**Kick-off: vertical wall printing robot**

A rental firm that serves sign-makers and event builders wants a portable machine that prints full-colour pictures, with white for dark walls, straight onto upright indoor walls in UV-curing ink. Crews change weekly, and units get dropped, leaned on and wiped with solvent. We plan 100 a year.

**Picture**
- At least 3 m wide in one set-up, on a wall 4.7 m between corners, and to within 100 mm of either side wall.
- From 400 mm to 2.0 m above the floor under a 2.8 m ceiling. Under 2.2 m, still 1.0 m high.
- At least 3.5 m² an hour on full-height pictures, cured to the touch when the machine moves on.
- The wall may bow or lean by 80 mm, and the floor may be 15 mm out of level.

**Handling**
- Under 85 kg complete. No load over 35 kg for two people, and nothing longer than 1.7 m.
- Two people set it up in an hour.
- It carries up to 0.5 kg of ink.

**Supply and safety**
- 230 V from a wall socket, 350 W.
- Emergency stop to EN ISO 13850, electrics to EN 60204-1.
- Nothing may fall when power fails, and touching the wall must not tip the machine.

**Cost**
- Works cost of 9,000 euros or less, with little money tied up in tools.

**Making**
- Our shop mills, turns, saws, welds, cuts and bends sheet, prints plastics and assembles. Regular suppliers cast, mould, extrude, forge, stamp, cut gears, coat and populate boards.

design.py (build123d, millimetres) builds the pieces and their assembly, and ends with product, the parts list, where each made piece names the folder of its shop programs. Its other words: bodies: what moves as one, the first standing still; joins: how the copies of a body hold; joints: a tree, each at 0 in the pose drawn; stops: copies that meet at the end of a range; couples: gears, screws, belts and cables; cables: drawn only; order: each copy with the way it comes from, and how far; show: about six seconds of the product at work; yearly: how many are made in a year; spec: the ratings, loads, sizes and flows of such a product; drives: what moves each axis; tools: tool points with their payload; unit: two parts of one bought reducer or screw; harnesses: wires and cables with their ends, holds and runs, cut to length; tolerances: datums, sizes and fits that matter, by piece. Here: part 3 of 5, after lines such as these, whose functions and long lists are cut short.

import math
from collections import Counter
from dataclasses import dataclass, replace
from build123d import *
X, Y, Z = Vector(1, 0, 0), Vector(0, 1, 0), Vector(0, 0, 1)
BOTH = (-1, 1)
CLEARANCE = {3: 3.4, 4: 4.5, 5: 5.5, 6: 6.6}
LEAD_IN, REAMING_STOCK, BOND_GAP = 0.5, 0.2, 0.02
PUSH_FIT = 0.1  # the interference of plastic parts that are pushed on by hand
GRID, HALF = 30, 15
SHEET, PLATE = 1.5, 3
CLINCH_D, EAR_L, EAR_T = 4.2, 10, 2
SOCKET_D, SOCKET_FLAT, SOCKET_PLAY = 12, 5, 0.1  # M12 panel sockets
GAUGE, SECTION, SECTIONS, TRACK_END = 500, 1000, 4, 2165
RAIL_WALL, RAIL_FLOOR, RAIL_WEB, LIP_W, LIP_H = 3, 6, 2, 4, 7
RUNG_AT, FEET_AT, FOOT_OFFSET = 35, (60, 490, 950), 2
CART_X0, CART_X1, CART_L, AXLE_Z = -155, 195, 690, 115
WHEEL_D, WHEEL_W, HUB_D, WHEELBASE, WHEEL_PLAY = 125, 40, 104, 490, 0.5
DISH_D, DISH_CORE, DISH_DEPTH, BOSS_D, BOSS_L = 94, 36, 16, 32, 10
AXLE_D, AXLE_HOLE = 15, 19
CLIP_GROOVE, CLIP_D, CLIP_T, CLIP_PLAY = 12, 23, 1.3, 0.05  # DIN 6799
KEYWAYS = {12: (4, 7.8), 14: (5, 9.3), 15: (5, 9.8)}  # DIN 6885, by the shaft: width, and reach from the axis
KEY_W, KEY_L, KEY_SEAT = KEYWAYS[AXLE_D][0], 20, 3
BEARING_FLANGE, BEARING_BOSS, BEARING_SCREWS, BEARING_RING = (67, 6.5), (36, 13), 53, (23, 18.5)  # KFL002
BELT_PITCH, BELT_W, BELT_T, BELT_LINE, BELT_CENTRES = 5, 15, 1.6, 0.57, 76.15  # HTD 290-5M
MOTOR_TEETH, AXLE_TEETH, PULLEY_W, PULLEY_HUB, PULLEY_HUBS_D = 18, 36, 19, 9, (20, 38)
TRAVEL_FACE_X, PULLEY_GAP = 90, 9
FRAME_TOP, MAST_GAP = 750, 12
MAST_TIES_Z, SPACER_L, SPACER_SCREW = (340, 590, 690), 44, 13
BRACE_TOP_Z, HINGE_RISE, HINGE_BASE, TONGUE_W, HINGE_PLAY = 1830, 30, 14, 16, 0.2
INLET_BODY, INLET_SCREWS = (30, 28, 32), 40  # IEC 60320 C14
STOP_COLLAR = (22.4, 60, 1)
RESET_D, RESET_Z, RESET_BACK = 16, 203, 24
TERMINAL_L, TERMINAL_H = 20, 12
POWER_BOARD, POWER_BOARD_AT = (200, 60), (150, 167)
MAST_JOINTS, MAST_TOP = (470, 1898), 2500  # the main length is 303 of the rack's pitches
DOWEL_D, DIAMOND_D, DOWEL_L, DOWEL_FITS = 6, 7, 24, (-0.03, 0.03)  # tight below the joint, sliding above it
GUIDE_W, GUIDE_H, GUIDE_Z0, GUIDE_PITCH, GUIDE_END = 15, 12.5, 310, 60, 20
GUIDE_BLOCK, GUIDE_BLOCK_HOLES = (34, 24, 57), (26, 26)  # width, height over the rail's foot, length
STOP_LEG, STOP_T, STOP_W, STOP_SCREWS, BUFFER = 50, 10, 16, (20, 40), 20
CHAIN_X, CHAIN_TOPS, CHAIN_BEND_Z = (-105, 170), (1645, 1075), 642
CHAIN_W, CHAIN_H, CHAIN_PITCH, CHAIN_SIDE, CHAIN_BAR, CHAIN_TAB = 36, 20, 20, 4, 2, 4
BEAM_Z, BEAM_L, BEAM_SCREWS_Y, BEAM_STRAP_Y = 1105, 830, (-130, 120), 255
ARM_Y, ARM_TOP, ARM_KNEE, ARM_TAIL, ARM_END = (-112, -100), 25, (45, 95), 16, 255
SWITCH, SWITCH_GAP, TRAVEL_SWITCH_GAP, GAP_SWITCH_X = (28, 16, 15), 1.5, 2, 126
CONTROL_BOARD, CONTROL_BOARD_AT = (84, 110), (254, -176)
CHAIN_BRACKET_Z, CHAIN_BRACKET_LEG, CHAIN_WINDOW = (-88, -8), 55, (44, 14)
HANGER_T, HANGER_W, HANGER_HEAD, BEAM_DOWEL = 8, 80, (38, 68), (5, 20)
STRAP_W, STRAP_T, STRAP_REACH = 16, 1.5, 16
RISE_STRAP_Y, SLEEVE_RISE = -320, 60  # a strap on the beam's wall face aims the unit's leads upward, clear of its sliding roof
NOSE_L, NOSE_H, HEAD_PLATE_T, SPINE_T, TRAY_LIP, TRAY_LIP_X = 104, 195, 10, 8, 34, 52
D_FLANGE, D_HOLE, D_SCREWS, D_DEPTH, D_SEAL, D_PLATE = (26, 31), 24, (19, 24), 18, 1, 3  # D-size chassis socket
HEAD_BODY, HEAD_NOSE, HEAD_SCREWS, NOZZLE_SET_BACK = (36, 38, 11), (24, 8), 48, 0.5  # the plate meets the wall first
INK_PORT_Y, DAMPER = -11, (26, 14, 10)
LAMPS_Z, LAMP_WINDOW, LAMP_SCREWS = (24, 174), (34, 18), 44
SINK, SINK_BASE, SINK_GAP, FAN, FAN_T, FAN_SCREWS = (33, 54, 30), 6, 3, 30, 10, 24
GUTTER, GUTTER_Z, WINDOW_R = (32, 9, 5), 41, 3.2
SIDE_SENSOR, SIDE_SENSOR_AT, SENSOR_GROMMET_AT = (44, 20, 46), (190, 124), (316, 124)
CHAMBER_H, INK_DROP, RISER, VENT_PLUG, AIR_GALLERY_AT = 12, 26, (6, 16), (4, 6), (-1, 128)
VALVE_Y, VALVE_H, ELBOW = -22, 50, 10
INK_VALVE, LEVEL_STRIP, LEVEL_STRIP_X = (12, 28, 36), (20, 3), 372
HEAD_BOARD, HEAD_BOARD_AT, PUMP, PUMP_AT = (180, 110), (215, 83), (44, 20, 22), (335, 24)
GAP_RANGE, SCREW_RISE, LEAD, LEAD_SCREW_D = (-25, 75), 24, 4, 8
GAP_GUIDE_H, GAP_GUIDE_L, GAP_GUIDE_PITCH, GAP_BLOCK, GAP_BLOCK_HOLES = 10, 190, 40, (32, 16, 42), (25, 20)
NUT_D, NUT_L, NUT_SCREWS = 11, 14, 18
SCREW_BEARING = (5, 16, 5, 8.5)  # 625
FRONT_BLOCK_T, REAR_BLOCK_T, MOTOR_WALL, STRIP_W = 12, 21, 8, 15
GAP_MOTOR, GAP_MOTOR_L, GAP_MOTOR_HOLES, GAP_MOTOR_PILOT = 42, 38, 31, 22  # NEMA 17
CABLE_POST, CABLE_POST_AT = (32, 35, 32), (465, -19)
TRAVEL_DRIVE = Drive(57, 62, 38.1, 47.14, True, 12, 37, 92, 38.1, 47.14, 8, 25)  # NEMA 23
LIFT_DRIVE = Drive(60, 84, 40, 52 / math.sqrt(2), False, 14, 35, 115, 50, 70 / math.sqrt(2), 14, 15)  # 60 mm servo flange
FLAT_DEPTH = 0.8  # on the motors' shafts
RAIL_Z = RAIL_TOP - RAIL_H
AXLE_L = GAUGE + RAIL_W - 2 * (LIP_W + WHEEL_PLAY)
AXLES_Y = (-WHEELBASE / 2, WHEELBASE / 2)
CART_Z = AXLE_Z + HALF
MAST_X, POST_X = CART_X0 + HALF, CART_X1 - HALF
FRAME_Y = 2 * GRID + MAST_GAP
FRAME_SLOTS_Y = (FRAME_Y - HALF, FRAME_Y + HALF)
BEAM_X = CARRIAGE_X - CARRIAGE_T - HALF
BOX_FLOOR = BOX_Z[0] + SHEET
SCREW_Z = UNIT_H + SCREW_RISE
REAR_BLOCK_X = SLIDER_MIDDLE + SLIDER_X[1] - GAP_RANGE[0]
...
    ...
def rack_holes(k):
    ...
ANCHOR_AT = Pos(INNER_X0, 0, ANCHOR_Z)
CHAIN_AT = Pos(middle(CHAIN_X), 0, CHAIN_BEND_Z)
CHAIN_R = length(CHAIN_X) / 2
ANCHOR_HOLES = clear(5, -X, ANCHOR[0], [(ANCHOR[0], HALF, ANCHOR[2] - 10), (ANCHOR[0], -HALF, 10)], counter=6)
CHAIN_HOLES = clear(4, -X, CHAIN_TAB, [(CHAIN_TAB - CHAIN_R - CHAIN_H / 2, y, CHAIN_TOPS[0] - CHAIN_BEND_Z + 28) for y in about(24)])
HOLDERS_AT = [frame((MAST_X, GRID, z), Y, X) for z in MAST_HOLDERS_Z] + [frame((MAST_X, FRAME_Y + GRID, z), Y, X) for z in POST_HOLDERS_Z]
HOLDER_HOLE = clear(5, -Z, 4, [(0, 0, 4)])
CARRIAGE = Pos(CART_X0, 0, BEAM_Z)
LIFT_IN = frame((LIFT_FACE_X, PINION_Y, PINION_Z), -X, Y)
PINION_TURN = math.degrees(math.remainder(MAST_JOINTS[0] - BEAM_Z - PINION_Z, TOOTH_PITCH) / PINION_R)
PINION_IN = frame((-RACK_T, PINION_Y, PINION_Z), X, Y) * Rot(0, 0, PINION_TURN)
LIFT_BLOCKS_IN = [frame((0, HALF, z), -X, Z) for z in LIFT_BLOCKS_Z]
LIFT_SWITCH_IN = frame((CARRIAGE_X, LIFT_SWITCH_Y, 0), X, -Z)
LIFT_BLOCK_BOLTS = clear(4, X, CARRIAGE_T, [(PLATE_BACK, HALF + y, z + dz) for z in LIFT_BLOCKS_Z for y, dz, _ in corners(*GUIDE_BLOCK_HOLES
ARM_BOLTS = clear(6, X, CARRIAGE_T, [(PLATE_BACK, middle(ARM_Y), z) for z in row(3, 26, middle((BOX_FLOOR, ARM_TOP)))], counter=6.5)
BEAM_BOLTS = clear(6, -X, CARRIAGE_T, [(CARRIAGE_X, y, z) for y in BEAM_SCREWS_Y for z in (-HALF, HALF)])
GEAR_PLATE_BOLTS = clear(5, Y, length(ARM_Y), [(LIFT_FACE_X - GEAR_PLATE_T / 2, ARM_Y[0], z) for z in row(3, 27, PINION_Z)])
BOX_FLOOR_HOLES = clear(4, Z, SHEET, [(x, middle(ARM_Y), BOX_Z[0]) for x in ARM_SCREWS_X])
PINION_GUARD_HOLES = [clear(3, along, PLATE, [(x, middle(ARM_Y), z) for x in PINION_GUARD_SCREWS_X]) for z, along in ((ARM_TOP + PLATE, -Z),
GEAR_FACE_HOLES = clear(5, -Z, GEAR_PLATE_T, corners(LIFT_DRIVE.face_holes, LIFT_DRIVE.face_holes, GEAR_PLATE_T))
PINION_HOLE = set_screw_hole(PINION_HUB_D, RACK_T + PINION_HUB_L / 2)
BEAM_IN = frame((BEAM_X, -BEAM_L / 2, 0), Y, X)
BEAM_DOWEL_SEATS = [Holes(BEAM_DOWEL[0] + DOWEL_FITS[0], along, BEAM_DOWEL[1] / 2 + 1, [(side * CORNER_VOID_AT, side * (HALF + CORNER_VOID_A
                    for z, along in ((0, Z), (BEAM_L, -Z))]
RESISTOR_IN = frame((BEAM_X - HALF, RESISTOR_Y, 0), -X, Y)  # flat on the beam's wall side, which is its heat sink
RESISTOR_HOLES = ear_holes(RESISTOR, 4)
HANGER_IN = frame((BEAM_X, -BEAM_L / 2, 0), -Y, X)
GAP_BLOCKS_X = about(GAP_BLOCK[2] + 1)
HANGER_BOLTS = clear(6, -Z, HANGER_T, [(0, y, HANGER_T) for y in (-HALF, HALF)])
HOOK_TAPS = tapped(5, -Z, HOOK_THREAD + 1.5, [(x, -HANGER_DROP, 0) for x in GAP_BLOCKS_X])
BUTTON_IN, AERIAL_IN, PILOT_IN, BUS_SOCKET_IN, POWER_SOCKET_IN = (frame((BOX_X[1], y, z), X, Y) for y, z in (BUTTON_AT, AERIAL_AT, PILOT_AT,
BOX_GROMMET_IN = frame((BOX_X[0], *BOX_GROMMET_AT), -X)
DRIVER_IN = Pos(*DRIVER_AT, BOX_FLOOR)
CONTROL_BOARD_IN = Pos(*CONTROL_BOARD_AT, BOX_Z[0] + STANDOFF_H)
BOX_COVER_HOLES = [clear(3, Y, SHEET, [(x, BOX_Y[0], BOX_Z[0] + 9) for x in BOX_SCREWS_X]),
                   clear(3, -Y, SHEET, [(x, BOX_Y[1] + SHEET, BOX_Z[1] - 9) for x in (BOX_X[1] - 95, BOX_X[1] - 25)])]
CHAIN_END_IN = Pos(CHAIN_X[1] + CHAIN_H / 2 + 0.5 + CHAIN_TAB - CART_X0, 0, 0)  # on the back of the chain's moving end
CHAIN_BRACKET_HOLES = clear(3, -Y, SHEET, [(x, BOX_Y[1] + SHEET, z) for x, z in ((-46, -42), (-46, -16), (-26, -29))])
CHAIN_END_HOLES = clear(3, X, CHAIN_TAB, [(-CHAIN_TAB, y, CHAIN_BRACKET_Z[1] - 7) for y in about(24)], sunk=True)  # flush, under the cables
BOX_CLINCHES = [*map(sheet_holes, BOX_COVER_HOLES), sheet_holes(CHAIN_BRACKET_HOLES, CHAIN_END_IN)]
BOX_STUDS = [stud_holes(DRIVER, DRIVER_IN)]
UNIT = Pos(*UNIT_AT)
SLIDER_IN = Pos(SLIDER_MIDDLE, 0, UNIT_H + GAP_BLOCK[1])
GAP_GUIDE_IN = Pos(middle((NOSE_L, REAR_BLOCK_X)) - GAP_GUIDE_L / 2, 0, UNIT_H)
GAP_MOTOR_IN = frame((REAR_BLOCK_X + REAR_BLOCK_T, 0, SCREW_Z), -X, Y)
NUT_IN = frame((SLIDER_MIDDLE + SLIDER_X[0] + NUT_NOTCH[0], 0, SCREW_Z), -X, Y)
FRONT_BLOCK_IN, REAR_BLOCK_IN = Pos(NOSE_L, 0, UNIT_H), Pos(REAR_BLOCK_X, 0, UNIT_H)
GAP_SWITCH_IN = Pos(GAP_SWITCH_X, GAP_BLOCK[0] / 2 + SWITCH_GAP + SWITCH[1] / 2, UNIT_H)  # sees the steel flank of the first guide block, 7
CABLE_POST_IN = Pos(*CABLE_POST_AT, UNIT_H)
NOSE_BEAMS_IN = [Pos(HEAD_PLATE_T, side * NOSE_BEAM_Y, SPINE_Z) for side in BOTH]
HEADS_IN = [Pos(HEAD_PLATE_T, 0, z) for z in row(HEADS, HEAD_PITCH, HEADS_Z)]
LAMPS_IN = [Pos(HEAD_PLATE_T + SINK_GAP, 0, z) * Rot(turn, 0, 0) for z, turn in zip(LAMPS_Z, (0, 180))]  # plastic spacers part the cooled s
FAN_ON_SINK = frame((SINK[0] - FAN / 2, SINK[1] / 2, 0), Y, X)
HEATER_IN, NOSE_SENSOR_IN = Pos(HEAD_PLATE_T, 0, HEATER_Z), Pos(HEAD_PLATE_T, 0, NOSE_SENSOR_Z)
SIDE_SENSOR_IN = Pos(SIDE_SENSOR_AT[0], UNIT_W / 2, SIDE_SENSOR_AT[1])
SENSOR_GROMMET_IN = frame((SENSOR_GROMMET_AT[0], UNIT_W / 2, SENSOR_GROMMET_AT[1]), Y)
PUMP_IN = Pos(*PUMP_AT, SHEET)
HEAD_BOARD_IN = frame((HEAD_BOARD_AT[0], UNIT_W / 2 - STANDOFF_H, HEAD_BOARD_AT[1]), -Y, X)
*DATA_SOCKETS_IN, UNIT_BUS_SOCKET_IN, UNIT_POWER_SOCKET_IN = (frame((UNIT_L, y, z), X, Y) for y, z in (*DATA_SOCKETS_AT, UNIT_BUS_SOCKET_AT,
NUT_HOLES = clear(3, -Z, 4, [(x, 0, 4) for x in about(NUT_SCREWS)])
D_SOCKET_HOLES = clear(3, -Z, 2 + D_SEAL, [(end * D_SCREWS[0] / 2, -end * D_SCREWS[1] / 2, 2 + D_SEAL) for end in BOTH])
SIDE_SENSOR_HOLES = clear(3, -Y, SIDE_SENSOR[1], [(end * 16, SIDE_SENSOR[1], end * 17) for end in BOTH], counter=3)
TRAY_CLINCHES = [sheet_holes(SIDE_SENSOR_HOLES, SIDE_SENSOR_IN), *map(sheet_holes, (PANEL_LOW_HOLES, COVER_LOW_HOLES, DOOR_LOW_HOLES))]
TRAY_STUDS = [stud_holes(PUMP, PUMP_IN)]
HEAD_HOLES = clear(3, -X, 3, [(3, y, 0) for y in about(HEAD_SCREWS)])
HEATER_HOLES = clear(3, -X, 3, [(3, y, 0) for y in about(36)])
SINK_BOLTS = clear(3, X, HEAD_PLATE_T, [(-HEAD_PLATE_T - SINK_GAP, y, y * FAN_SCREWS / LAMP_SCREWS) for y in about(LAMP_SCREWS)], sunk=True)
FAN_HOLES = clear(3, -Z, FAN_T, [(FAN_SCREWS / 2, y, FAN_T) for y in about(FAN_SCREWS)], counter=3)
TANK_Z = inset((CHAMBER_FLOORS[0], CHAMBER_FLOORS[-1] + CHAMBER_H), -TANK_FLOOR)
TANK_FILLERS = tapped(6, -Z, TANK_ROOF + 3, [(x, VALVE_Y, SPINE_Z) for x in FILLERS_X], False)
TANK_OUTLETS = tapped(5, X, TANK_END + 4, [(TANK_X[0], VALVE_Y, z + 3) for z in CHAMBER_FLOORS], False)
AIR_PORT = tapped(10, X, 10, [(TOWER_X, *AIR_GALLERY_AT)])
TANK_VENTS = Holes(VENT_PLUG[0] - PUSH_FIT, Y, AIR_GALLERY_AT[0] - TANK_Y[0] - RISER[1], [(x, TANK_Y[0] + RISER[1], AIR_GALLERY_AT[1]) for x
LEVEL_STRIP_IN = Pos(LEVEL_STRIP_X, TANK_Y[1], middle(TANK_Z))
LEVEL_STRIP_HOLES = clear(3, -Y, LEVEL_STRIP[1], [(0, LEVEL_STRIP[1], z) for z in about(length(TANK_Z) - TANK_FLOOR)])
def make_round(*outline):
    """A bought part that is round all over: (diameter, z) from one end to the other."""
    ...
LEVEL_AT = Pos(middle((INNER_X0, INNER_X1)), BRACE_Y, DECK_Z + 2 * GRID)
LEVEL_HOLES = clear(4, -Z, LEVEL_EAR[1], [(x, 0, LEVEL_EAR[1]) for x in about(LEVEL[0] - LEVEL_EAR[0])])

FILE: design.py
def make_diamond_pin():
    """Its head bears along X only, so that the pitch of the holes may stray."""
    shank, head, half = DOWEL_D / 2, DIAMOND_D / 2, DOWEL_L / 2
    with BuildPart() as pin:
        turned((0, -half), (shank - LEAD_IN, -half), (shank, LEAD_IN - half), (shank, 0), (head, 0), (head, half - 3), (head - 1, half), (0, half))
        with BuildSketch():
            Circle(DIAMOND_D)
            Polygon((1.3 * head, 0), (0, 0.8 * head), (-1.3 * head, 0), (0, -0.8 * head), align=None, mode=CUT)
        extrude(amount=half, mode=CUT)
    return pin.part


def make_buffer():
    return make_round((6, -STOP_T), (6, 0), (BUFFER, 0), (BUFFER, BUFFER))


def make_grommet(bore):
    r = bore / 2
    with BuildPart() as grommet:
        turned((r, -SHEET - 1.5), (r + 3.4, -SHEET - 1.5), (r + 3.4, -SHEET), (r + 2.2, -SHEET), (r + 2.2, 0), (r + 3.4, 0), (r + 3.4, 1.5), (r, 1.5))
    return grommet.part


BEARING_HOLES = Holes(7, -Z, BEARING_FLANGE[1], [(0, y, BEARING_FLANGE[1]) for y in about(BEARING_SCREWS)], 6)
RING_HOLE = set_screw_hole(BEARING_RING[0], middle((BEARING_BOSS[1], BEARING_RING[1])), 4)


def make_flange_bearing():
    """Its insert swivels, and so follows the axle, which bends by 0.3 degrees under the overhung wheels."""
    with BuildPart() as bearing:
        with BuildSketch():
            SlotOverall(BEARING_FLANGE[0], BEARING_FLANGE[0] - BEARING_SCREWS, rotation=90)
        extrude(amount=BEARING_FLANGE[1])
        rod(BEARING_BOSS[0], (0, 0, 0), Z, BEARING_BOSS[1])
        Hole(BEARING_RING[0] / 2 + 0.05)
        rod(BEARING_RING[0] + 4.1, (0, 0, 3.95), Z, 4.1, CUT)
        drill(BEARING_HOLES)
    return bearing.part


def make_bearing_ring():
    with BuildPart() as ring:
        rod(BEARING_RING[0], (0, 0, 2), Z, BEARING_RING[1] - 2)
        rod(BEARING_RING[0] + 4, (0, 0, 4), Z, 4)  # the balls
        Hole(AXLE_D / 2)
        drill(RING_HOLE)
    return ring.part


WHEELS_AT = [frame((end * AXLE_L / 2, y, AXLE_Z), -end * X, Z) for y in AXLES_Y for end in BOTH]
HUB_STEPS = ((HUB_D, WHEEL_W), (BOSS_D, BOSS_L))
HUB_HOLE = set_screw_hole(BOSS_D, WHEEL_W + BOSS_L / 2)


def make_wheel_hub():
    with BuildPart() as hub:
        turned(*stepped(AXLE_D, *HUB_STEPS))
        with BuildSketch(Plane.XY, Plane.XY.offset(WHEEL_W - DISH_DEPTH)):
            Circle(DISH_D / 2)
            Circle(DISH_CORE / 2, mode=CUT)
        extrude(amount=DISH_DEPTH, mode=CUT)
        key_groove(AXLE_D, WHEEL_W + BOSS_L)
        drill(HUB_HOLE)
    return hub.part


def make_wheel_tread():
    with BuildPart() as tread:
        Cylinder(WHEEL_D / 2, WHEEL_W, align=STANDING)
        fillet(tread.edges().filter_by(GeomType.CIRCLE), 3)
        Cylinder(HUB_D / 2, WHEEL_W, align=STANDING, mode=CUT)
    return tread.part


def make_wheel_clip():
    with BuildPart() as clip:
        with BuildSketch():
            Circle(CLIP_D / 2)
            Circle(CLIP_GROOVE / 2, mode=CUT)
            patch((0, CLIP_D), about(0.85 * CLIP_GROOVE), mode=CUT)
        extrude(amount=CLIP_T)
    return clip.part


def make_key():
    with BuildPart() as key:
        with BuildSketch():
            SlotOverall(KEY_L, KEY_W)
        extrude(amount=KEY_W)
    return key.part


PULLEY_BORES = (TRAVEL_DRIVE.shaft_d, AXLE_D)
PULLEY_HOLES = [set_screw_hole(d, PULLEY_W + PULLEY_HUB / 2, 4) for d in PULLEY_HUBS_D]
PULLEYS_AT = [TRAVEL_AT * Pos(0, 0, PULLEY_GAP), frame((TRAVEL_FACE_X + PULLEY_GAP, AXLES_Y[1], AXLE_Z), X, Z)]


def pulley_radius(teeth):
    return teeth * BELT_PITCH / (2 * math.pi) - BELT_LINE


def make_pulley(k, teeth):
    """Only the motor's pulley has flanges, so that the axle's slides into the belt from the side."""
    r = pulley_radius(teeth)
    with BuildPart() as pulley:
        with BuildSketch():
            Circle(r)
            with PolarLocations(r - 0.6, teeth):
                Circle(1.55, mode=CUT)
        extrude(amount=PULLEY_W)
        for z in () if k else (0, PULLEY_W - 1):
            rod(2 * r + 5, (0, 0, z), Z, 1)
        rod(PULLEY_HUBS_D[k], (0, 0, PULLEY_W), Z, PULLEY_HUB)
        Hole(PULLEY_BORES[k] / 2)
        key_groove(PULLEY_BORES[k], PULLEY_W + PULLEY_HUB)
        drill(PULLEY_HOLES[k])
    return pulley.part


def make_belt():
    """The belt's back, from the motor's pulley along X to the axle's; its teeth are left out."""
    small, large = pulley_radius(MOTOR_TEETH), pulley_radius(AXLE_TEETH)
    lean = (small - large) / BELT_CENTRES
    normals = [Vector(lean, side * math.sqrt(1 - lean ** 2)) for side in BOTH]
    with BuildPart() as belt:
        for grow, mode in ((BELT_T, Mode.ADD), (0, CUT)):
            near, far = [n * (small + grow) for n in normals], [X * BELT_CENTRES + n * (large + grow) for n in normals]
            with BuildSketch():
                with BuildLine():
                    Line(near[0], far[0])
                    ThreePointArc(far[0], (BELT_CENTRES + large + grow, 0), far[1])
                    Line(far[1], near[1])
                    ThreePointArc(near[1], (-small - grow, 0), near[0])
                make_face()
            extrude(amount=BELT_W / 2, both=True, mode=mode)
    return belt.part


# A drive's parts stand on its gearbox's face, with the output along +Z.
MOTOR_FLANGE, CARRIER, MOTOR_SHAFT_L, SUN_HUB_R = 6, (-30, -14), 22, 17


def face_taps(drive):
    return tapped(5, -Z, 8, corners(drive.face_holes, drive.face_holes))


def motor_bolts(drive):
    return clear(4, Z, MOTOR_FLANGE, corners(drive.motor_holes, drive.motor_holes, -drive.gear_length - MOTOR_FLANGE))


def clamp_bolt(drive):
    return clear(4, -Y, 16, [(11.5, 16.5, 13 - drive.gear_length)], counter=13.5)


def make_gearbox(drive):
    back = -drive.gear_length
    with BuildPart() as case:
        rod(drive.side - drive.square_face, (0, 0, 0), -Z, drive.gear_length)
        rod(drive.pilot, (0, 0, 0), Z, 2.5)
        block(about(drive.side + 0.2), about(drive.side + 0.2), (back, back + 22))
        if drive.square_face:
            block(about(drive.side), about(drive.side), (-13, 0))
        turned((0, 3), (drive.shaft_d / 2 + 0.05, 3), (drive.shaft_d / 2 + 0.05, CARRIER[1] + 0.1), (21, CARRIER[1] + 0.1), (21, CARRIER[0] - 0.1), (6, CARRIER[0] - 0.1),
               (6, CARRIER[0] - 4), (SUN_HUB_R + 0.05, CARRIER[0] - 4), (SUN_HUB_R + 0.05, back + 7), (10, back + 7), (10, back + 3.5), (drive.motor_pilot / 2, back + 3.5), (drive.motor_pilot / 2, back), (0, back), mode=CUT)
        drill(face_taps(drive), motor_bolts(drive).mate(9), Holes(8, Y, drive.side, [(x, 0, z) for x, _, z in clamp_bolt(drive).places]))
    return case.part


def make_gearbox_output(drive):
    r = drive.shaft_d / 2
    with BuildPart() as carrier:
        turned((0, CARRIER[0]), (20, CARRIER[0]), (20, CARRIER[1]), (r, CARRIER[1]), (r, drive.shaft_length), (0, drive.shaft_length))
        wide, top = KEYWAYS[drive.shaft_d]
        block((0, top - 0.3), about(wide), (drive.shaft_length - KEY_L - 1, drive.shaft_length - 1))
    return carrier.part


def shaft_flat(drive, zs, mode):
    r = drive.motor_shaft / 2
    block((-r, FLAT_DEPTH - r), about(2 * r), zs, mode)


def make_gearbox_input(drive):
    """The sun wheel with the hub that grips the motor's shaft."""
    mouth, floor = 7.1 - drive.gear_length, MOTOR_SHAFT_L + 1 - drive.gear_length
    with BuildPart() as sun:
        turned((0, floor), (drive.motor_shaft / 2, floor), (drive.motor_shaft / 2, mouth), (SUN_HUB_R, mouth), (SUN_HUB_R, CARRIER[0] - 4.1),
               (5, CARRIER[0] - 4.1), (5, CARRIER[0] - 0.5), (0, CARRIER[0] - 0.5))
        shaft_flat(drive, (mouth, floor), Mode.ADD)
        block((0, SUN_HUB_R), about(1), (mouth, floor), CUT)
        drill(clamp_bolt(drive), clamp_bolt(drive).mate(13, False))
    return sun.part


def rotor_outline(drive, gap):
    face, r = -drive.gear_length, drive.motor_shaft / 2 + gap
    return [(0, face + MOTOR_SHAFT_L), (r, face + MOTOR_SHAFT_L), (r, face - 12 + gap), (14 + 5 * gap, face - 12 + gap), (14 + 5 * gap, face - 50 - gap), (r, face - 50 - gap),
            (r, face - drive.motor_length + 15 - gap), (0, face - drive.motor_length + 15 - gap)]


def make_motor(drive):
    face = Plane.XY.offset(-drive.gear_length)
    with BuildPart() as motor:
        with BuildSketch(face):
            RectangleRounded(drive.side, drive.side, 4)
        extrude(amount=-drive.motor_length)
        with BuildSketch(face.offset(-MOTOR_FLANGE)):
            with GridLocations(drive.side, drive.side, 2, 2):
                RectangleRounded(20, 20, 4)
        extrude(amount=-drive.motor_length, mode=CUT)
        rod(drive.motor_pilot, face.origin, Z, 3)
        turned(*rotor_outline(drive, 0.05), mode=CUT)
        drill(motor_bolts(drive))
    return motor.part


def make_rotor(drive):
    with BuildPart() as rotor:
        turned(*rotor_outline(drive, 0))
        shaft_flat(drive, (5 - drive.gear_length, MOTOR_SHAFT_L - drive.gear_length), CUT)
    return rotor.part


def guide_section(high, play=0):
    """A profile rail with a ball groove in each flank."""
    with BuildSketch(Plane.YZ) as section:
        patch(about(GUIDE_W + 2 * play), (0, high + play))
        with Locations(*[(y, high - 3.2) for y in about(GUIDE_W)]):
            Rectangle(2.6 - 2 * play, 2.6 - 2 * play, rotation=45, mode=CUT)
    return section.sketch


def make_guide_rail(high, long, holes):
    with BuildPart() as rail:
        extrude(guide_section(high), long)
        drill(holes)
    return rail.part


LIFT_BLOCK_TAPS = tapped(4, -Z, 6, corners(*GUIDE_BLOCK_HOLES, GUIDE_BLOCK[1]))
GAP_BLOCK_TAPS = tapped(3, -Z, 4, corners(*reversed(GAP_BLOCK_HOLES), GAP_BLOCK[1]))


def make_guide_block(size, rail_high, taps):
    wide, high, long = size
    with BuildPart() as runner:
        block(about(0.7 * long), about(wide), (4, high))
        block(about(long), about(wide - 1), (4, high - 0.5))  # ball returns and end seals
        extrude(guide_section(rail_high, 0.03), long, both=True, mode=CUT)
        drill(taps)
    return runner.part


CHAIN_LEGS = [top - CHAIN_BEND_Z for top in CHAIN_TOPS]
CHAIN_L = sum(CHAIN_LEGS) + math.pi * CHAIN_R

def on_chain(s):
    """The place s along the chain from its fixed end, with X along it and Y toward the inside of the loop."""
    angle = min(max((s - CHAIN_LEGS[0]) / CHAIN_R, 0), math.pi)
    return Rot(0, 0, math.degrees(angle) - 90) * Pos(s - CHAIN_LEGS[0] - angle * CHAIN_R, -CHAIN_R)


def make_energy_chain():
    links = round(CHAIN_L / CHAIN_PITCH)
    pitch = CHAIN_L / links
    with BuildPart() as chain:
        with BuildSketch(side_plane(CHAIN_W / 2), side_plane(CHAIN_SIDE - CHAIN_W / 2)):
            Circle(CHAIN_R + CHAIN_H / 2)
            Circle(CHAIN_R - CHAIN_H / 2, mode=CUT)
            patch(about(4 * CHAIN_R), (0, 2 * CHAIN_R), mode=CUT)
            for side, leg in zip(BOTH, CHAIN_LEGS):
                patch(about(CHAIN_H, side * CHAIN_R), (0, leg))
            with Locations(*[on_chain(k * pitch) for k in range(1, links)]):
                Polygon((0, 3), (2, CHAIN_H / 2 + 1), (-2, CHAIN_H / 2 + 1), align=None, mode=CUT)
                Polygon((0, -5), (-1, -CHAIN_H / 2 - 1), (1, -CHAIN_H / 2 - 1), align=None, mode=CUT)
        extrude(amount=CHAIN_SIDE)
        with BuildSketch(side_plane(CHAIN_W / 2 - CHAIN_SIDE)):
            with Locations(*[on_chain((k + 0.5) * pitch) * Pos(0, y) for k in range(links) for y in about(CHAIN_H - CHAIN_BAR - 0.6)]):
                Rectangle(0.65 * pitch, CHAIN_BAR)
        extrude(amount=CHAIN_W - 2 * CHAIN_SIDE)
        back = -CHAIN_R - CHAIN_H / 2
        block((back, back + CHAIN_TAB), about(CHAIN_W), (CHAIN_LEGS[0], CHAIN_LEGS[0] + 45))
        block((back, back + CHAIN_TAB / 2), about(16), about(6, CHAIN_LEGS[0] + 6), CUT)  # a bridge for the cable tie
        for y in about(13):
            block((back, back + CHAIN_TAB), about(3, y), about(6, CHAIN_LEGS[0] + 6), CUT)
        drill(CHAIN_HOLES)
    return chain.part


CHAIN_TIE_Z = CHAIN_BRACKET_Z[1] + 10


def make_chain_end():
    """The moving end; its tongue takes the cable tie."""
    last = CHAIN_TOPS[1] - BEAM_Z
    with BuildPart() as end:
        block((-CHAIN_TAB, 0), about(CHAIN_W + 5), (last - CHAIN_PITCH, CHAIN_BRACKET_Z[1]))
        block((-CHAIN_TAB, 0), about(10), (CHAIN_BRACKET_Z[1], CHAIN_TIE_Z + 6))
        for y in about(CHAIN_W + 3):
            block((-CHAIN_TAB - CHAIN_H, 0), about(2, y), about(2 * CHAIN_PITCH, last))
        drill(CHAIN_END_HOLES)
    return end.part


def strap_eye(bundle):
    return (STRAP_REACH, 0, bundle / 2 + STRAP_T)


def make_strap(bundle, tail):
    """A hook-and-loop strap, screwed down at its origin and closed round a cable that runs along Y."""
    with BuildPart() as strap:
        with BuildSketch(Plane.XZ):
            patch((-tail, STRAP_REACH), (0, STRAP_T))
            with Locations(strap_eye(bundle)[::2]):
                Circle(bundle / 2 + STRAP_T)
                Circle(bundle / 2, mode=CUT)
        extrude(amount=STRAP_W / 2, both=True)
        Hole(CLEARANCE[5] / 2)
    return strap.part


def make_spare_strap():
    with BuildPart() as strap:
        with BuildSketch(Plane.XZ):
            hang = [(12, STRAP_T), (14, 35), (22, 75), (14, 115)]
            Polygon((-9, 0), (12 + STRAP_T, 0), *[(x + STRAP_T, z) for x, z in hang[1:]], *reversed(hang), (-9, STRAP_T), align=None)
        extrude(amount=STRAP_W / 2, both=True)
        Hole(CLEARANCE[5] / 2)
    return strap.part


def make_cased_unit(size, ear, terminals=False, screw=3):
    """A supply, a driver, a resistor or a pump: a case on a base plate, with an ear at each end."""
    long, wide, high = size
    with BuildPart() as unit:
        Box(long - 2 * ear, wide, high, align=STANDING)
        fillet(unit.edges().filter_by(Axis.X).group_by(Axis.Z)[-1], 2)
        Box(long, wide, EAR_T, align=STANDING)
        if terminals:
            Box(long - 4, wide - 22, TERMINAL_H, align=STANDING)
        drill(ear_holes(size, screw))
    return unit.part


# Panel fittings stand on the panel's outer face, with +Z outward.
SOCKET_FLANGE, SOCKET_MOUTH, SOCKET_BACK, PLUG_L, DATA_PLUG_L, MAINS_PLUG_L = 3, 12, 12, 46, 36, 46


def make_socket(square, outlet=False):
    """IEC 61076-2: an inlet has pins inside a male thread; an outlet, which is live when open, has sleeves inside a female one."""
    with BuildPart() as socket:
        rod(SOCKET_D, (0, 0, 0), -Z, SOCKET_BACK)
        block((SOCKET_FLAT, SOCKET_D), about(SOCKET_D), (-SOCKET_BACK, 0), CUT)
        rod(SOCKET_D + 3 * outlet, (0, 0, 0), Z, SOCKET_MOUTH)
        if square:
            Box(22, 22, SOCKET_FLANGE, align=STANDING)
        else:
            hexagon(17, 0, SOCKET_FLANGE)
        if outlet:
            rod(SOCKET_D, (0, 0, SOCKET_FLANGE), Z, SOCKET_MOUTH, CUT)
    return socket.part


def make_plug(male=False):
    nose = [(SOCKET_D, SOCKET_FLANGE + 1), (SOCKET_D, SOCKET_MOUTH)][::1 if male else -1]
    return make_round(*nose, (16, nose[1][1]), (16, 16), (13, 16), (13, 18), (15, 19), (14, 34), (10, 38), (8, PLUG_L))


def make_data_socket():
    with BuildPart() as socket:
        with BuildSketch(Plane.XY.offset(D_SEAL)):
            RectangleRounded(*D_FLANGE, 3.5)
        extrude(amount=2)
        rod(D_HOLE - 0.4, (0, 0, -D_DEPTH), Z, D_DEPTH + D_SEAL + 2)
        rod(12, (0, 0, -8), Z, 12, CUT)
        drill(D_SOCKET_HOLES)
    return socket.part


def make_socket_seal():
    with BuildPart() as seal:
        with BuildSketch():
            RectangleRounded(D_FLANGE[0] + 5, D_FLANGE[1] + 5, 5)
            Circle(D_HOLE / 2, mode=CUT)
        extrude(amount=D_SEAL)
        drill(D_SOCKET_HOLES)
    return seal.part


SOCKET_PLATE_TAPS = tapped(3, -Z, D_PLATE, [(x, y, -SHEET) for x, y, _ in D_SOCKET_HOLES.places], False)


def make_socket_plate():
    with BuildPart() as plate:
        with BuildSketch(Plane.XY.offset(-SHEET)):
            RectangleRounded(*D_FLANGE, 3.5)
            Circle(D_HOLE / 2, mode=CUT)
        extrude(amount=-D_PLATE)
        drill(SOCKET_PLATE_TAPS)
    return plate.part


def make_data_plug():
    return make_round((12, -8), (12, 5), (14, 5), (14, 22), (9, 26), (7, DATA_PLUG_L))


def make_mains_inlet():
    with BuildPart() as inlet:
        with BuildSketch():
            RectangleRounded(INLET_SCREWS + 9, INLET_BODY[2] + 3, 6)
        extrude(amount=3)
        with BuildSketch():
            RectangleRounded(*INLET_BODY[1:], 2)
        extrude(amount=-INLET_BODY[0])
        block(about(23), about(16), (-14, 3), CUT)
        drill(INLET_HOLES)
    return inlet.part


def make_mains_plug():
    with BuildPart() as plug:
        with BuildSketch(Plane.XY.offset(4)):
            RectangleRounded(26, 22, 5)
        with BuildSketch(Plane.XY.offset(MAINS_PLUG_L)):
            RectangleRounded(13, 13, 5)
        loft()
        block(about(23), about(16 + PUSH_FIT), (-14, 4))
    return plug.part


def make_stop_button():
    return make_round((22, -12), (22, 0), (29, 0), (29, 8), (24, 8), (24, 12), (40, 14), (40, 21), (32, 25), (14, 27))


def make_stop_contacts():
    with BuildPart() as contacts:
        block(about(30), about(38), (-42, -SHEET))
        rod(22, (0, 0, 0), -Z, 13, CUT)
    return contacts.part


def make_start_button():
    return make_round((22, -22), (22, 0), (28, 0), (26, 2.5), (19, 2.5), (19, 1), (17, 1), (17, 2))


def make_reset_button():
    return make_round((RESET_D, -RESET_BACK), (RESET_D, 0), (20, 0), (18, 2), (13, 2), (13, 1), (12, 1), (12, 2))


def make_thumb_screw():
    return make_round((3, -8), (3, 0), (12, 0), (12, 2.5))


def make_aerial():
    return make_round((6, -9), (6, 0), (10, 0), (10, 10), (8, 12), (7, 26))


def make_pilot_lamp():
    return make_round((6, -12), (6, 0), (8, 0), (8, 1.5), (4, 3.5))


def make_proximity_switch():
    with BuildPart() as switch:
        Box(*SWITCH, align=STANDING)
        drill(SWITCH_HOLES)
    return switch.part


GAP_MOTOR_TAPS = tapped(3, -Z, 4.5, corners(GAP_MOTOR_HOLES, GAP_MOTOR_HOLES))
LEAD_SCREW_L = REAR_BLOCK_X + REAR_BLOCK_T - NOSE_L


def make_gap_motor():
    with BuildPart() as motor:
        block(about(GAP_MOTOR), about(GAP_MOTOR), (-GAP_MOTOR_L, 0))
        chamfer(motor.edges().filter_by(Axis.Z), 4)
        rod(GAP_MOTOR_PILOT, (0, 0, 0), Z, 2)
        turned((0, 2), (LEAD_SCREW_D / 2 + 0.05, 2), (LEAD_SCREW_D / 2 + 0.05, -7.95), (11.3, -7.95), (11.3, -30.05), (0, -30.05), mode=CUT)
        drill(GAP_MOTOR_TAPS)
    return motor.part


def make_lead_screw():
    """The motor's rotor, whose shaft is the screw; the motor's own pair of bearings takes the thrust."""
    journal = SCREW_BEARING[0] - BOND_GAP
    return make_round((22, -30), (22, -8), (LEAD_SCREW_D, -8), (LEAD_SCREW_D, LEAD_SCREW_L), (journal, LEAD_SCREW_L), (journal, LEAD_SCREW_L + 6))


def make_lead_nut():
    with BuildPart() as nut:
        with BuildSketch():
            RectangleRounded(NUT_SCREWS + 5.6, 14, 3)
        extrude(amount=NUT_HOLES.depth)
        rod(NUT_D, (0, 0, 0), -Z, NUT_L)
        Hole(LEAD_SCREW_D / 2)
        drill(NUT_HOLES)
    return nut.part


def make_print_head():
    with BuildPart() as head:
        block((0, HEAD_BODY[0]), about(HEAD_BODY[1]), about(HEAD_BODY[2]))
        block((0, HEAD_HOLES.depth), about(HEAD_SCREWS + 8), about(HEAD_BODY[2]))
        with BuildSketch(Plane.YZ):
            RectangleRounded(*HEAD_NOSE, WINDOW_R)
        extrude(amount=NOZZLE_SET_BACK - HEAD_PLATE_T)
        rod(4, (HEAD_BODY[0], INK_PORT_Y, 0), X, 7)
        drill(HEAD_HOLES)
    return head.part


def make_damper():
    with BuildPart() as damper:
        block((0, DAMPER[0]), about(DAMPER[1]), about(DAMPER[2]))
        fillet(damper.edges().filter_by(Axis.Z), 3)
        rod(4 - PUSH_FIT, (0, 0, 0), X, 8, CUT)
    return damper.part


def make_lamp():
    """Its glass lies level with the nozzles, where it is wiped with them; its soft rim stands just clear of the head plate."""
    glass = NOZZLE_SET_BACK - HEAD_PLATE_T - SINK_GAP
    with BuildPart() as lamp:
        with BuildSketch(Plane.YZ.offset(glass)):
            RectangleRounded(*LAMP_WINDOW, WINDOW_R)
        extrude(amount=2)
        block((glass, 0), about(LAMP_WINDOW[0] - 3), about(LAMP_WINDOW[1] - 3))
    return lamp.part


def make_fan():
    with BuildPart() as fan:
        with BuildSketch():
            RectangleRounded(FAN, FAN, 2)
            Circle(FAN / 2 - 1.5, mode=CUT)
            Circle(7)
            with PolarLocations(10, 7):
                Rectangle(8.4, 1, rotation=25)
        extrude(amount=FAN_T)
        drill(FAN_HOLES)
    return fan.part


def make_nose_fitting(deep):
    """The heater or the nose sensor: a small case with two ears."""
    with BuildPart() as fitting:
        block((0, deep), about(28), about(14))
        block((0, HEATER_HOLES.depth), about(44), about(14))
        drill(HEATER_HOLES)
    return fitting.part


def make_side_sensor():
    long, deep, high = SIDE_SENSOR
    with BuildPart() as sensor:
        block(about(long), (0, deep), about(high))
        fillet(sensor.edges().filter_by(Axis.Y), 3)
        block((-long / 2, 1 - long / 2), (4, deep - 4), about(high - 12), CUT)  # its window, toward the wall
        drill(SIDE_SENSOR_HOLES)
    return sensor.part


def make_level_strip():
    with BuildPart() as strip:
        block(about(LEVEL_STRIP[0]), (0, LEVEL_STRIP[1]), about(length(TANK_Z)))
        drill(LEVEL_STRIP_HOLES)
    return strip.part


def make_vent_plug():
    d, long = VENT_PLUG
    return make_round((d - 1, -long), (d, LEAD_IN - long), (d, 0), (d + 1, 0), (d + 1, 1))


def make_fill_valve():
    top = SPINE_T + VALVE_H
    return make_round((6, -12), (6, 0), (8.5, 0), (8.5, SPINE_T + 1), (12, SPINE_T + 1), (12, top - 22), (6, top - 17), (6, top))


def make_valve_cap():
    return make_round((6 - PUSH_FIT, 0), (6 - PUSH_FIT, -4), (10, -4), (12, -2), (12, 4), (9, 5))


def make_hose_elbow():
    r = AIR_PORT.size / 2
    with BuildPart() as elbow:
        turned((1.25, -8), (r, -8), (r, 0), (r + 1.5, 0), (r + 1.5, 4), (4, 4), (4, ELBOW + 4), (0, ELBOW + 4), (0, ELBOW + 1.5), (1.25, ELBOW + 1.5))
        rod(6, (2, 0, ELBOW), X, ELBOW - 2)
        rod(2, (0, 0, ELBOW), X, ELBOW, CUT)
    return elbow.part


def make_ink_valve():
    d, body, long = INK_VALVE
    with BuildPart() as valve:
        turned((1, -9), (2.5, -9), (2.5, 0), (d / 2, 0), (d / 2, body), (4, body), (4, long), (1, long))
    return valve.part


# ---------------------------------------------------------------- Where the copies stand

def inside(parent, places):
    return [parent * place for place in places]


def seats(sets, *places):
    return [seat for holes in sets for seat in holes.seats(*places)]


def on_shaft(hole, shaft_d, long, *places):
    """Where set screws of this length stand when their tips bear on the shaft."""
    return hole.seats(*places, deeper=hole.depth - shaft_d / 2 - long)


def beyond(sets, place, further=0):
    """Where the nuts at the far ends of these holes stand."""
    return [place * frame(Vector(p) + holes.along * (holes.depth + further), holes.along) for holes in sets for p in holes.places]


def behind(places):
    """Where the nuts of panel fittings stand."""
    return [place * frame((0, 0, -SHEET), -Z, X) for place in places]


LIFT_AT, SLIDER_AT, CAP_AT = CARRIAGE * LIFT_IN, UNIT * SLIDER_IN, SUPPLY * CAP_IN
BOARDS = {"Power": (POWER_BOARD, SUPPLY * POWER_BOARD_IN), "Control": (CONTROL_BOARD, CARRIAGE * CONTROL_BOARD_IN), "Head": (HEAD_BOARD, UNIT * HEAD_BOARD_IN)}
OUTLETS_AT = inside(SUPPLY, SUPPLY_SOCKETS_IN)
SOCKETS_AT = inside(CARRIAGE, (BUS_SOCKET_IN, POWER_SOCKET_IN)) + inside(UNIT, (UNIT_BUS_SOCKET_IN, UNIT_POWER_SOCKET_IN))
MAINS_STRAP_AT = DECK_AT * Pos(*MAINS_STRAP_HOLE.places[0])
BEAM_STRAP_AT, SPARE_STRAP_AT = (CARRIAGE * frame((BEAM_X, end * BEAM_STRAP_Y, -GRID), -Z, end * X) for end in BOTH)
RISE_STRAP_AT = CARRIAGE * frame((BEAM_X - HALF, RISE_STRAP_Y, HALF), -X, -Z)
BEAM_STRAPS_AT = (BEAM_STRAP_AT, SPARE_STRAP_AT, RISE_STRAP_AT)
UNIT_STRAP_AT = UNIT * CABLE_POST_IN * frame((0, 0, CABLE_POST[2]), Z, Y)
HEADS_AT, LAMPS_AT = inside(UNIT, HEADS_IN), inside(UNIT, LAMPS_IN)
FANS_AT = [place * FAN_ON_SINK for place in LAMPS_AT]
SCREW_BEARING_AT = UNIT * frame((NOSE_L, 0, SCREW_Z), -X)
SHEET_CASES = {"Supply": (SUPPLY, SUPPLY_CLINCHES, SUPPLY_STUDS), "Box": (CARRIAGE, BOX_CLINCHES, BOX_STUDS), "Tray": (UNIT, TRAY_CLINCHES, TRAY_STUDS)}
EARTH_STUDS_AT = inside(SUPPLY, EARTH_STUDS_IN)
GUSSET_LEGS = [(GUSSETS_AT[g], GUSSET_HOLES[leg], (X, Y)[leg]) for g, leg in ((0, 0), (1, 1), (0, 1), (1, 0))]  # on the cart, then on the post

AT = {
    "Room rail": RAILS_AT[1],
    "Wall rail": RAILS_AT[-1],
    "Rung": RUNGS_AT,
    "Rail joiner": JOINERS_AT,
    "Levelling foot": [Pos(hand * (GAUGE / 2 + FOOT_OFFSET), y - s, 0) for y in SECTION_ENDS for hand in BOTH for s in FEET_AT],
    "Track stop": TRACK_STOPS_AT,
    **{f"Track stop {part}": [seat for end in (-1, 0) for seat in beyond([RUNG_STOP_HOLES], RUNGS_AT[end], further)] for part, further in (("washer", 0), ("nut", 1.6))},
    "Cart wall side": SIDES_AT[:1],
    "Cart room side": SIDES_AT[1:],
    "Cart end": CART_ENDS_AT,
    "Stop dog": DOGS_AT,
    "Travel switch": [place * SWITCH_ON_DOG for place in DOGS_AT],
    "Cross member": CROSS_MEMBERS_AT,
    "Barrel nut": [place * Pos(0, y, z) for place in CART_ENDS_AT for _, y, z in CART_END_BARRELS.places] + DIAGONAL_NUTS_AT,
    "End cap": [frame((x, end * CART_L / 2, CART_Z), end * Y, X) for end in BOTH for x in (MAST_X, POST_X)] + [Pos(MAST_X, FRAME_Y, FRAME_TOP), Pos(MAST_X, 0, MAST_TOP)],
    "Post cap": [Pos(POST_X, FRAME_SLOTS_Y[1], FRAME_TOP)],
    "Near deck": [DECK_AT],
    "Far deck": [DECK_AT],
    "Axle": AXLES_AT,
    **dict.fromkeys(["Flange bearing", "Bearing ring"], BEARINGS_AT),
    **dict.fromkeys(["Wheel hub", "Wheel tread"], WHEELS_AT),
    "Wheel clip": [place * Pos(0, 0, CLIP_AT) * Rot(0, 0, 180) for place in WHEELS_AT],
    "Wheel key": [place * Pos(x, 0, AXLE_D / 2 - KEY_SEAT) for place in AXLES_AT for x in KEYS_X[:2]],
    "Pulley key": [AXLES_AT[1] * Pos(KEYS_X[2], 0, AXLE_D / 2 - KEY_SEAT)],
    **dict.fromkeys(["Motor bracket", "Travel gearbox", "Travel output", "Travel sun", "Travel motor", "Travel rotor"], [TRAVEL_AT]),
    "Motor pulley": PULLEYS_AT[:1],
    "Axle pulley": PULLEYS_AT[1:],
    "Belt": [frame(point(PULLEYS_AT[0], (0, 0, PULLEY_W / 2)), X, PULLEYS_AT[1].position - PULLEYS_AT[0].position)],
    "Mains strap": [MAINS_STRAP_AT],
    "Grommet": [*DECK_GROMMET_HOLE.seats(DECK_AT), SUPPLY * SUPPLY_GROMMET_IN, UNIT * SENSOR_GROMMET_IN],
    "Front post": POSTS_AT[:1],
    "Rear post": POSTS_AT[1:],
    "Diagonal": [DIAGONAL_AT],
    "Gusset": GUSSETS_AT,
    "Mast spacer": SPACERS_AT,
    "Spirit level": [LEVEL_AT],
    "Long brace": [BRACE_AT],
    "Brace fork": [FORK_AT],
    "Brace tongue": [TONGUE_AT],
    "Brace head": [BRACE_HEAD_AT],
    "Brace pin": [BRACE_PIN_AT],
    "Guard": [GUARD_AT],
    "Flag washer": HOME_FLAG_HOLE.seats(),
    "Supply box": [SUPPLY],
    "Supply lid": [SUPPLY],
    "Logic supply": [SUPPLY * SUPPLIES[24][1]],
    "Motor supply": [SUPPLY * SUPPLIES[48][1]],
    **dict.fromkeys(["Mains inlet", "Mains plug"], [SUPPLY * INLET_IN]),
    **dict.fromkeys(["Stop collar", "Stop contacts"], [SUPPLY * STOP_BUTTON_IN]),
    "Stop button": [SUPPLY * STOP_BUTTON_IN * Pos(0, 0, STOP_COLLAR[2])],
    "Reset button": [SUPPLY * RESET_IN],
    "Reset nut": behind([SUPPLY * RESET_IN]),
    "Nozzle cap": [CAP_AT],
    "Cap seal": [CAP_AT * Pos(0, 0, SHEET)],
    "Thumb screw": CAP_HOLES.seats(CAP_AT),
    "Lid clinch nut": beyond([CAP_HOLES], CAP_AT, SHEET),
    **{f"Earth {part}": [place * Pos(0, 0, z) for place in EARTH_STUDS_AT] for part, z in (("stud", 0), ("washer", SHEET), ("lock washer", SHEET + 0.8), ("nut", SHEET + 1.3))},
    **{f"{name} board": [place] for name, (_, place) in BOARDS.items()},
    "Standoff": [frame(p, way(place, Z)) for size, place in BOARDS.values() for p in standoff_holes(size, place).places],
    "Bus outlet": OUTLETS_AT[:1],
    "Power outlet": OUTLETS_AT[1:],
    "Bus socket": SOCKETS_AT[::2],
    "Power socket": SOCKETS_AT[1::2],
    "Socket nut": behind(OUTLETS_AT + SOCKETS_AT),
    "Outlet plug": OUTLETS_AT,
    "Plug": SOCKETS_AT,
    **{f"{name} {part}": [places[k]] for k, name in enumerate(("Foot", "Main", "Top")) for part, places in (("mast", MASTS_AT), ("rack", RACKS_AT), ("guide rail", GUIDES_AT))},
    "Mast coupling": COUPLINGS_AT,
    "Mast dowel": [Pos(MAST_X, HALF, z - DOWEL_L / 2) for z in MAST_JOINTS],
    "Diamond pin": [Pos(MAST_X, -HALF, z) for z in MAST_JOINTS],
    "Lift stop": STOPS_AT,
    "Buffer": BUFFER_HOLE.seats(*STOPS_AT),
    "Chain anchor": [ANCHOR_AT],
    "Energy chain": [CHAIN_AT],
    "Cable holder": HOLDERS_AT,
    **dict.fromkeys(["Carriage plate", "Carriage arm", "Box base", "Box cover"], [CARRIAGE]),
    "Lift block": inside(CARRIAGE, LIFT_BLOCKS_IN),
    **dict.fromkeys(["Gearbox plate", "Lift gearbox", "Lift sun", "Lift motor", "Lift rotor"], [LIFT_AT]),
    "Lift output": [LIFT_AT * Rot(0, 0, -PINION_TURN)],
    "Pinion": [CARRIAGE * PINION_IN],
    "Pinion guard": [CARRIAGE * Pos(0, 0, z) for z in (ARM_TOP, BOX_FLOOR - PLATE)],
    "Lift switch": [CARRIAGE * LIFT_SWITCH_IN],
    "Gap switch": [UNIT * GAP_SWITCH_IN],
    "Cross beam": [CARRIAGE * BEAM_IN],
    "Hanger": [CARRIAGE * HANGER_IN],
    "Beam dowel": [seat for holes in BEAM_DOWEL_SEATS for seat in holes.seats(CARRIAGE * BEAM_IN, deeper=BEAM_DOWEL[1] / 2)],
    "Hook pin": HOOK_TAPS.seats(CARRIAGE * HANGER_IN),
    "Cable strap": [BEAM_STRAP_AT, UNIT_STRAP_AT, RISE_STRAP_AT * Rot(0, 0, SLEEVE_RISE)],
    "Spare strap": [SPARE_STRAP_AT],
    **dict.fromkeys(["Chain bracket", "Chain end"], [CARRIAGE * CHAIN_END_IN]),
    "Chain end nut": beyond([CHAIN_END_HOLES], CARRIAGE * CHAIN_END_IN, SHEET),
    "Servo driver": [CARRIAGE * DRIVER_IN],
    "Braking resistor": [CARRIAGE * RESISTOR_IN],
    "Start button": [CARRIAGE * BUTTON_IN],
    "Button nut": behind([CARRIAGE * BUTTON_IN]),
    "Aerial": [CARRIAGE * AERIAL_IN],
    "Pilot lamp": [CARRIAGE * PILOT_IN],
    "Fitting nut": behind([CARRIAGE * AERIAL_IN, CARRIAGE * PILOT_IN]),
    "Sleeve grommet": [CARRIAGE * BOX_GROMMET_IN],
    **dict.fromkeys(["Spine", "Unit tray", "Near panel", "Side cover", "Tank door", "Roof strip", "Head plate", "Ink tank", "Tank lid"], [UNIT]),
    "Nose beam": inside(UNIT, NOSE_BEAMS_IN),
    "Drip pad": [UNIT * frame((0, 0, GUTTER_Z), X, Y)],
    "Slider": [SLIDER_AT],
    "Gap block": [SLIDER_AT * Pos(x, 0, -GAP_BLOCK[1]) for x in GAP_BLOCKS_X],
    "Gap guide rail": [UNIT * GAP_GUIDE_IN],
    "Front block": [UNIT * FRONT_BLOCK_IN],
    "Rear block": [UNIT * REAR_BLOCK_IN],
    **dict.fromkeys(["Gap motor", "Lead screw"], [UNIT * GAP_MOTOR_IN]),
    "Lead nut": [UNIT * NUT_IN],
    **dict.fromkeys(["Screw bearing outer", "Screw bearing inner"], [SCREW_BEARING_AT]),
    "Cable post": [UNIT * CABLE_POST_IN],
    "Fill valve": TANK_FILLERS.seats(UNIT),
    "Valve cap": TANK_FILLERS.seats(UNIT, deeper=-SPINE_T - VALVE_H),
    "Ink valve": TANK_OUTLETS.seats(UNIT),
    "Vent plug": TANK_VENTS.seats(UNIT),
    "Level strip": [UNIT * LEVEL_STRIP_IN],
    "Hose elbow": [UNIT * frame(AIR_PORT.places[0], -X, Y)],
    "Print head": HEADS_AT,
    "Damper": [place * Pos(HEAD_BODY[0], INK_PORT_Y, 0) for place in HEADS_AT],
    "Lamp sink": LAMPS_AT,

    "Sink spacer": [seat for place in LAMPS_AT for seat in beyond([SINK_BOLTS], place)],
    "UV lamp": LAMPS_AT,
    "Lamp fan": FANS_AT,
    "Head heater": [UNIT * HEATER_IN],
    "Nose sensor": [UNIT * NOSE_SENSOR_IN],
    "Side sensor": [UNIT * SIDE_SENSOR_IN],
    "Air pump": [UNIT * PUMP_IN],
    **dict.fromkeys(["Data socket", "Data plug"], inside(UNIT, DATA_SOCKETS_IN)),
    "Red seal": [UNIT * DATA_SOCKETS_IN[0]],
    "Black seal": [UNIT * DATA_SOCKETS_IN[1]],
    "Socket plate": inside(UNIT, DATA_SOCKETS_IN),
    **{f"{name} clinch nut": beyond(clinches, place) for name, (place, clinches, _) in SHEET_CASES.items()},
    **{f"{name} stud": [head * Rot(180, 0, 0) for head in beyond(studs, place)] for name, (place, _, studs) in SHEET_CASES.items()},
    **{f"{name} stud nut": [seat * Pos(0, 0, EAR_T) for seat in seats(studs, place)] for name, (place, _, studs) in SHEET_CASES.items()},
}

SLOT_NUTS = {  # thread, places
    "Bearing nut": (6, slot_nuts(BEARING_HOLES, Y, *BEARINGS_AT)),
    "Deck nut": (5, [nut for holes in (MAINS_STRAP_HOLE, *DECK_HOLES) for nut in slot_nuts(holes, X, DECK_AT)]),
    "Bracket nut": (5, slot_nuts(BRACKET_FOOT_HOLES, Z, TRAVEL_AT)),
    "Dog nut": (6, slot_nuts(DOG_BOLTS, X, *DOGS_AT)),
    "Level nut": (4, slot_nuts(LEVEL_HOLES, X, LEVEL_AT)),
    "Spacer nut": (5, slot_nuts(SPACER_FIXING, Z, *SPACERS_AT)),
    "Gusset nut": (5, [nut for place, holes, slot in GUSSET_LEGS for nut in slot_nuts(holes, slot, place)]),
    "Flag nut": (6, [frame(HOME_FLAG_HOLE.places[0], -X, Z)]),
    "Guard nut": (5, slot_nuts(GUARD_HOLES, X, GUARD_AT)),
    "Supply box nut": (5, slot_nuts(SUPPLY_TOP_HOLES, X, SUPPLY) + slot_nuts(SUPPLY_POST_HOLE, Z, SUPPLY)),
    "Mast tie nut": (6, [frame((MAST_X, GRID, z), Y, Z) for z in (*MAST_TIES_Z, BRACE_TOP_Z)]),
    "Anchor nut": (5, slot_nuts(ANCHOR_HOLES, Z, ANCHOR_AT)),
    "Holder nut": (5, slot_nuts(HOLDER_HOLE, Y, *HOLDERS_AT)),
    "Beam nut": (6, slot_nuts(BEAM_BOLTS, Y, CARRIAGE)),
    "Resistor nut": (4, slot_nuts(RESISTOR_HOLES, X, CARRIAGE * RESISTOR_IN)),
    "Strap nut": (5, [place * Rot(0, 0, 90) for place in BEAM_STRAPS_AT]),
}

ON_STRAP = Pos(0, 0, STRAP_T)
SCREWS = {  # standard, places; set screws, and the screws of drives, guides and racks, get a medium thread locker
    "Rung screw": ("ISO7380 M6x16", [frame((hand * (RUNG_L / 2 + RAIL_WALL), y, RAIL_Z + HALF), hand * X) for y in RUNGS_Y for hand in BOTH]),
    "Joiner screw": ("ISO7380 M5x12", JOINER_HOLES.seats(*JOINERS_AT, deeper=-RAIL_WALL)),
    "Track stop screw": ("ISO4762 M6x55", TRACK_STOP_HOLES.seats(*TRACK_STOPS_AT)),
    "Cart end screw": ("ISO7380 M6x40", butt_screws(CART_END_JOINTS)),
    "Dog screw": ("ISO4762 M6x45", DOG_BOLTS.seats(*DOGS_AT)),
    "Cross member screw": ("ISO7380 M6x20", butt_screws(CART_TIE_JOINTS + FRAME_JOINTS)),
    "Diagonal screw": ("ISO7380 M6x25", butt_screws(DIAGONAL_JOINTS[0], [0]) + butt_screws(DIAGONAL_JOINTS[1], [1])),
    "Post screw": ("ISO4762 M6x65", seats(POST_BOLTS)),
    "Mast foot screw": ("ISO4762 M6x65", MAST_BOLTS.seats()),
    "Deck screw": ("ISO7380 M5x10", seats(DECK_HOLES, DECK_AT)),
    "Mains strap screw": ("ISO7380 M5x12", [MAINS_STRAP_AT * ON_STRAP]),
    "Bearing screw": ("ISO4762 M6x16", BEARING_HOLES.seats(*BEARINGS_AT)),
    "Ring screw": ("ISO4026 M4x4", on_shaft(RING_HOLE, AXLE_D, 4, *BEARINGS_AT)),
    "Hub screw": ("ISO4026 M5x8", on_shaft(HUB_HOLE, AXLE_D, 8, *WHEELS_AT)),
    "Pulley screw": ("ISO4026 M4x4", [on_shaft(hole, bore, 4, place)[0] for hole, bore, place in zip(PULLEY_HOLES, PULLEY_BORES, PULLEYS_AT)]),
    "Bracket screw": ("ISO7380 M5x12", BRACKET_FOOT_HOLES.seats(TRAVEL_AT)),
    "Travel gearbox screw": ("ISO7380 M5x10", BRACKET_FACE_HOLES.seats(TRAVEL_AT)),
    "Travel motor screw": ("ISO4762 M4x14", motor_bolts(TRAVEL_DRIVE).seats(TRAVEL_AT)),
    "Travel clamp screw": ("ISO4762 M4x10", clamp_bolt(TRAVEL_DRIVE).seats(TRAVEL_AT)),
    "Gusset screw": ("ISO4762 M5x12", [seat for place, holes, _ in GUSSET_LEGS for seat in holes.seats(place)]),
    "Level screw": ("ISO7380 M4x12", LEVEL_HOLES.seats(LEVEL_AT)),
    "Spacer screw": ("ISO10642 M5x20", SPACER_FIXING.seats(*SPACERS_AT)),
    "Mast tie screw": ("ISO4762 M6x70", MAST_TIE_HOLES.seats()),
    "Home flag": ("ISO4762 M6x10", HOME_FLAG_HOLE.seats(deeper=-1.6)),
    "Brace screw": ("ISO4762 M6x20", KNUCKLE_BOLT.seats(TONGUE_AT, BRACE_HEAD_AT) + FORK_BOLT.seats(FORK_AT)),
    "Brace pin screw": ("ISO4762 M6x45", BRACE_PIN_BOLT.seats(BRACE_PIN_AT)),  # its nut slides in the mast's slot, which sets the mast plumb
    "Brace pivot screw": ("ISO7380 M6x30", FORK_PIVOT.seats(FORK_AT)),
    "Brace lock screw": ("ISO10642 M6x10", BRACE_LOCK.seats(BRACE_HEAD_AT)),
    "Guard screw": ("ISO7380 M5x14", GUARD_HOLES.seats(GUARD_AT)),
    "Supply box screw": ("ISO7380 M5x10", seats([SUPPLY_TOP_HOLES, SUPPLY_POST_HOLE], SUPPLY)),
    "Supply lid screw": ("ISO7380 M3x5", seats(SUPPLY_LID_HOLES, SUPPLY)),
    "Inlet screw": ("ISO7380 M3x8", INLET_HOLES.seats(SUPPLY * INLET_IN)),
    "Board screw": ("ISO7380 M3x6", [seat for size, place in BOARDS.values() for seat in board_holes(size).seats(place)]),
    "Guide screw": ("ISO4762 M4x14", [seat for k, place in enumerate(GUIDES_AT) for seat in guide_holes(k).seats(place)]),
    "Rack screw": ("ISO4762 M4x16", [seat for k, place in enumerate(RACKS_AT) for seat in rack_holes(k).seats(place)]),
    "Coupling screw": ("ISO4762 M6x25", COUPLING_BOLTS.seats()),
    "Lift stop screw": ("ISO4762 M4x16", STOP_HOLES.seats(*STOPS_AT)),
    "Anchor screw": ("ISO4762 M5x12", ANCHOR_HOLES.seats(ANCHOR_AT)),
    "Chain screw": ("ISO7380 M4x12", CHAIN_HOLES.seats(CHAIN_AT)),
    "Holder screw": ("ISO7380 M5x12", HOLDER_HOLE.seats(*HOLDERS_AT)),
    "Lift block screw": ("ISO4762 M4x12", LIFT_BLOCK_BOLTS.seats(CARRIAGE)),
    "Arm screw": ("ISO4762 M6x20", ARM_BOLTS.seats(CARRIAGE)),
    "Beam screw": ("ISO4762 M6x20", BEAM_BOLTS.seats(CARRIAGE)),
    "Gearbox plate screw": ("ISO4762 M5x20", GEAR_PLATE_BOLTS.seats(CARRIAGE)),
    "Lift gearbox screw": ("ISO4762 M5x16", GEAR_FACE_HOLES.seats(LIFT_AT)),
    "Lift motor screw": ("ISO4762 M4x14", motor_bolts(LIFT_DRIVE).seats(LIFT_AT)),
    "Lift clamp screw": ("ISO4762 M4x10", clamp_bolt(LIFT_DRIVE).seats(LIFT_AT)),
    "Pinion screw": ("ISO4026 M5x8", PINION_HOLE.seats(CARRIAGE * PINION_IN)),
    "Pinion guard screw": ("ISO7380 M3x8", seats(PINION_GUARD_HOLES, CARRIAGE)),
    "Switch screw": ("ISO4762 M3x16", SWITCH_HOLES.seats(*AT["Lift switch"], *AT["Gap switch"], *AT["Travel switch"])),
    "Box floor screw": ("ISO7380 M4x10", BOX_FLOOR_HOLES.seats(CARRIAGE)),
    "Box cover screw": ("ISO7380 M3x5", seats(BOX_COVER_HOLES, CARRIAGE)),
    "Resistor screw": ("ISO4762 M4x10", RESISTOR_HOLES.seats(CARRIAGE * RESISTOR_IN)),
    "Chain bracket screw": ("ISO7380 M3x5", CHAIN_BRACKET_HOLES.seats(CARRIAGE * CHAIN_END_IN)),
    "Chain end screw": ("ISO10642 M3x10", CHAIN_END_HOLES.seats(CARRIAGE * CHAIN_END_IN)),
    "Strap screw": ("ISO7380 M5x10", [place * ON_STRAP for place in BEAM_STRAPS_AT]),
    "Hanger screw": ("ISO7380 M6x25", HANGER_BOLTS.seats(CARRIAGE * HANGER_IN)),
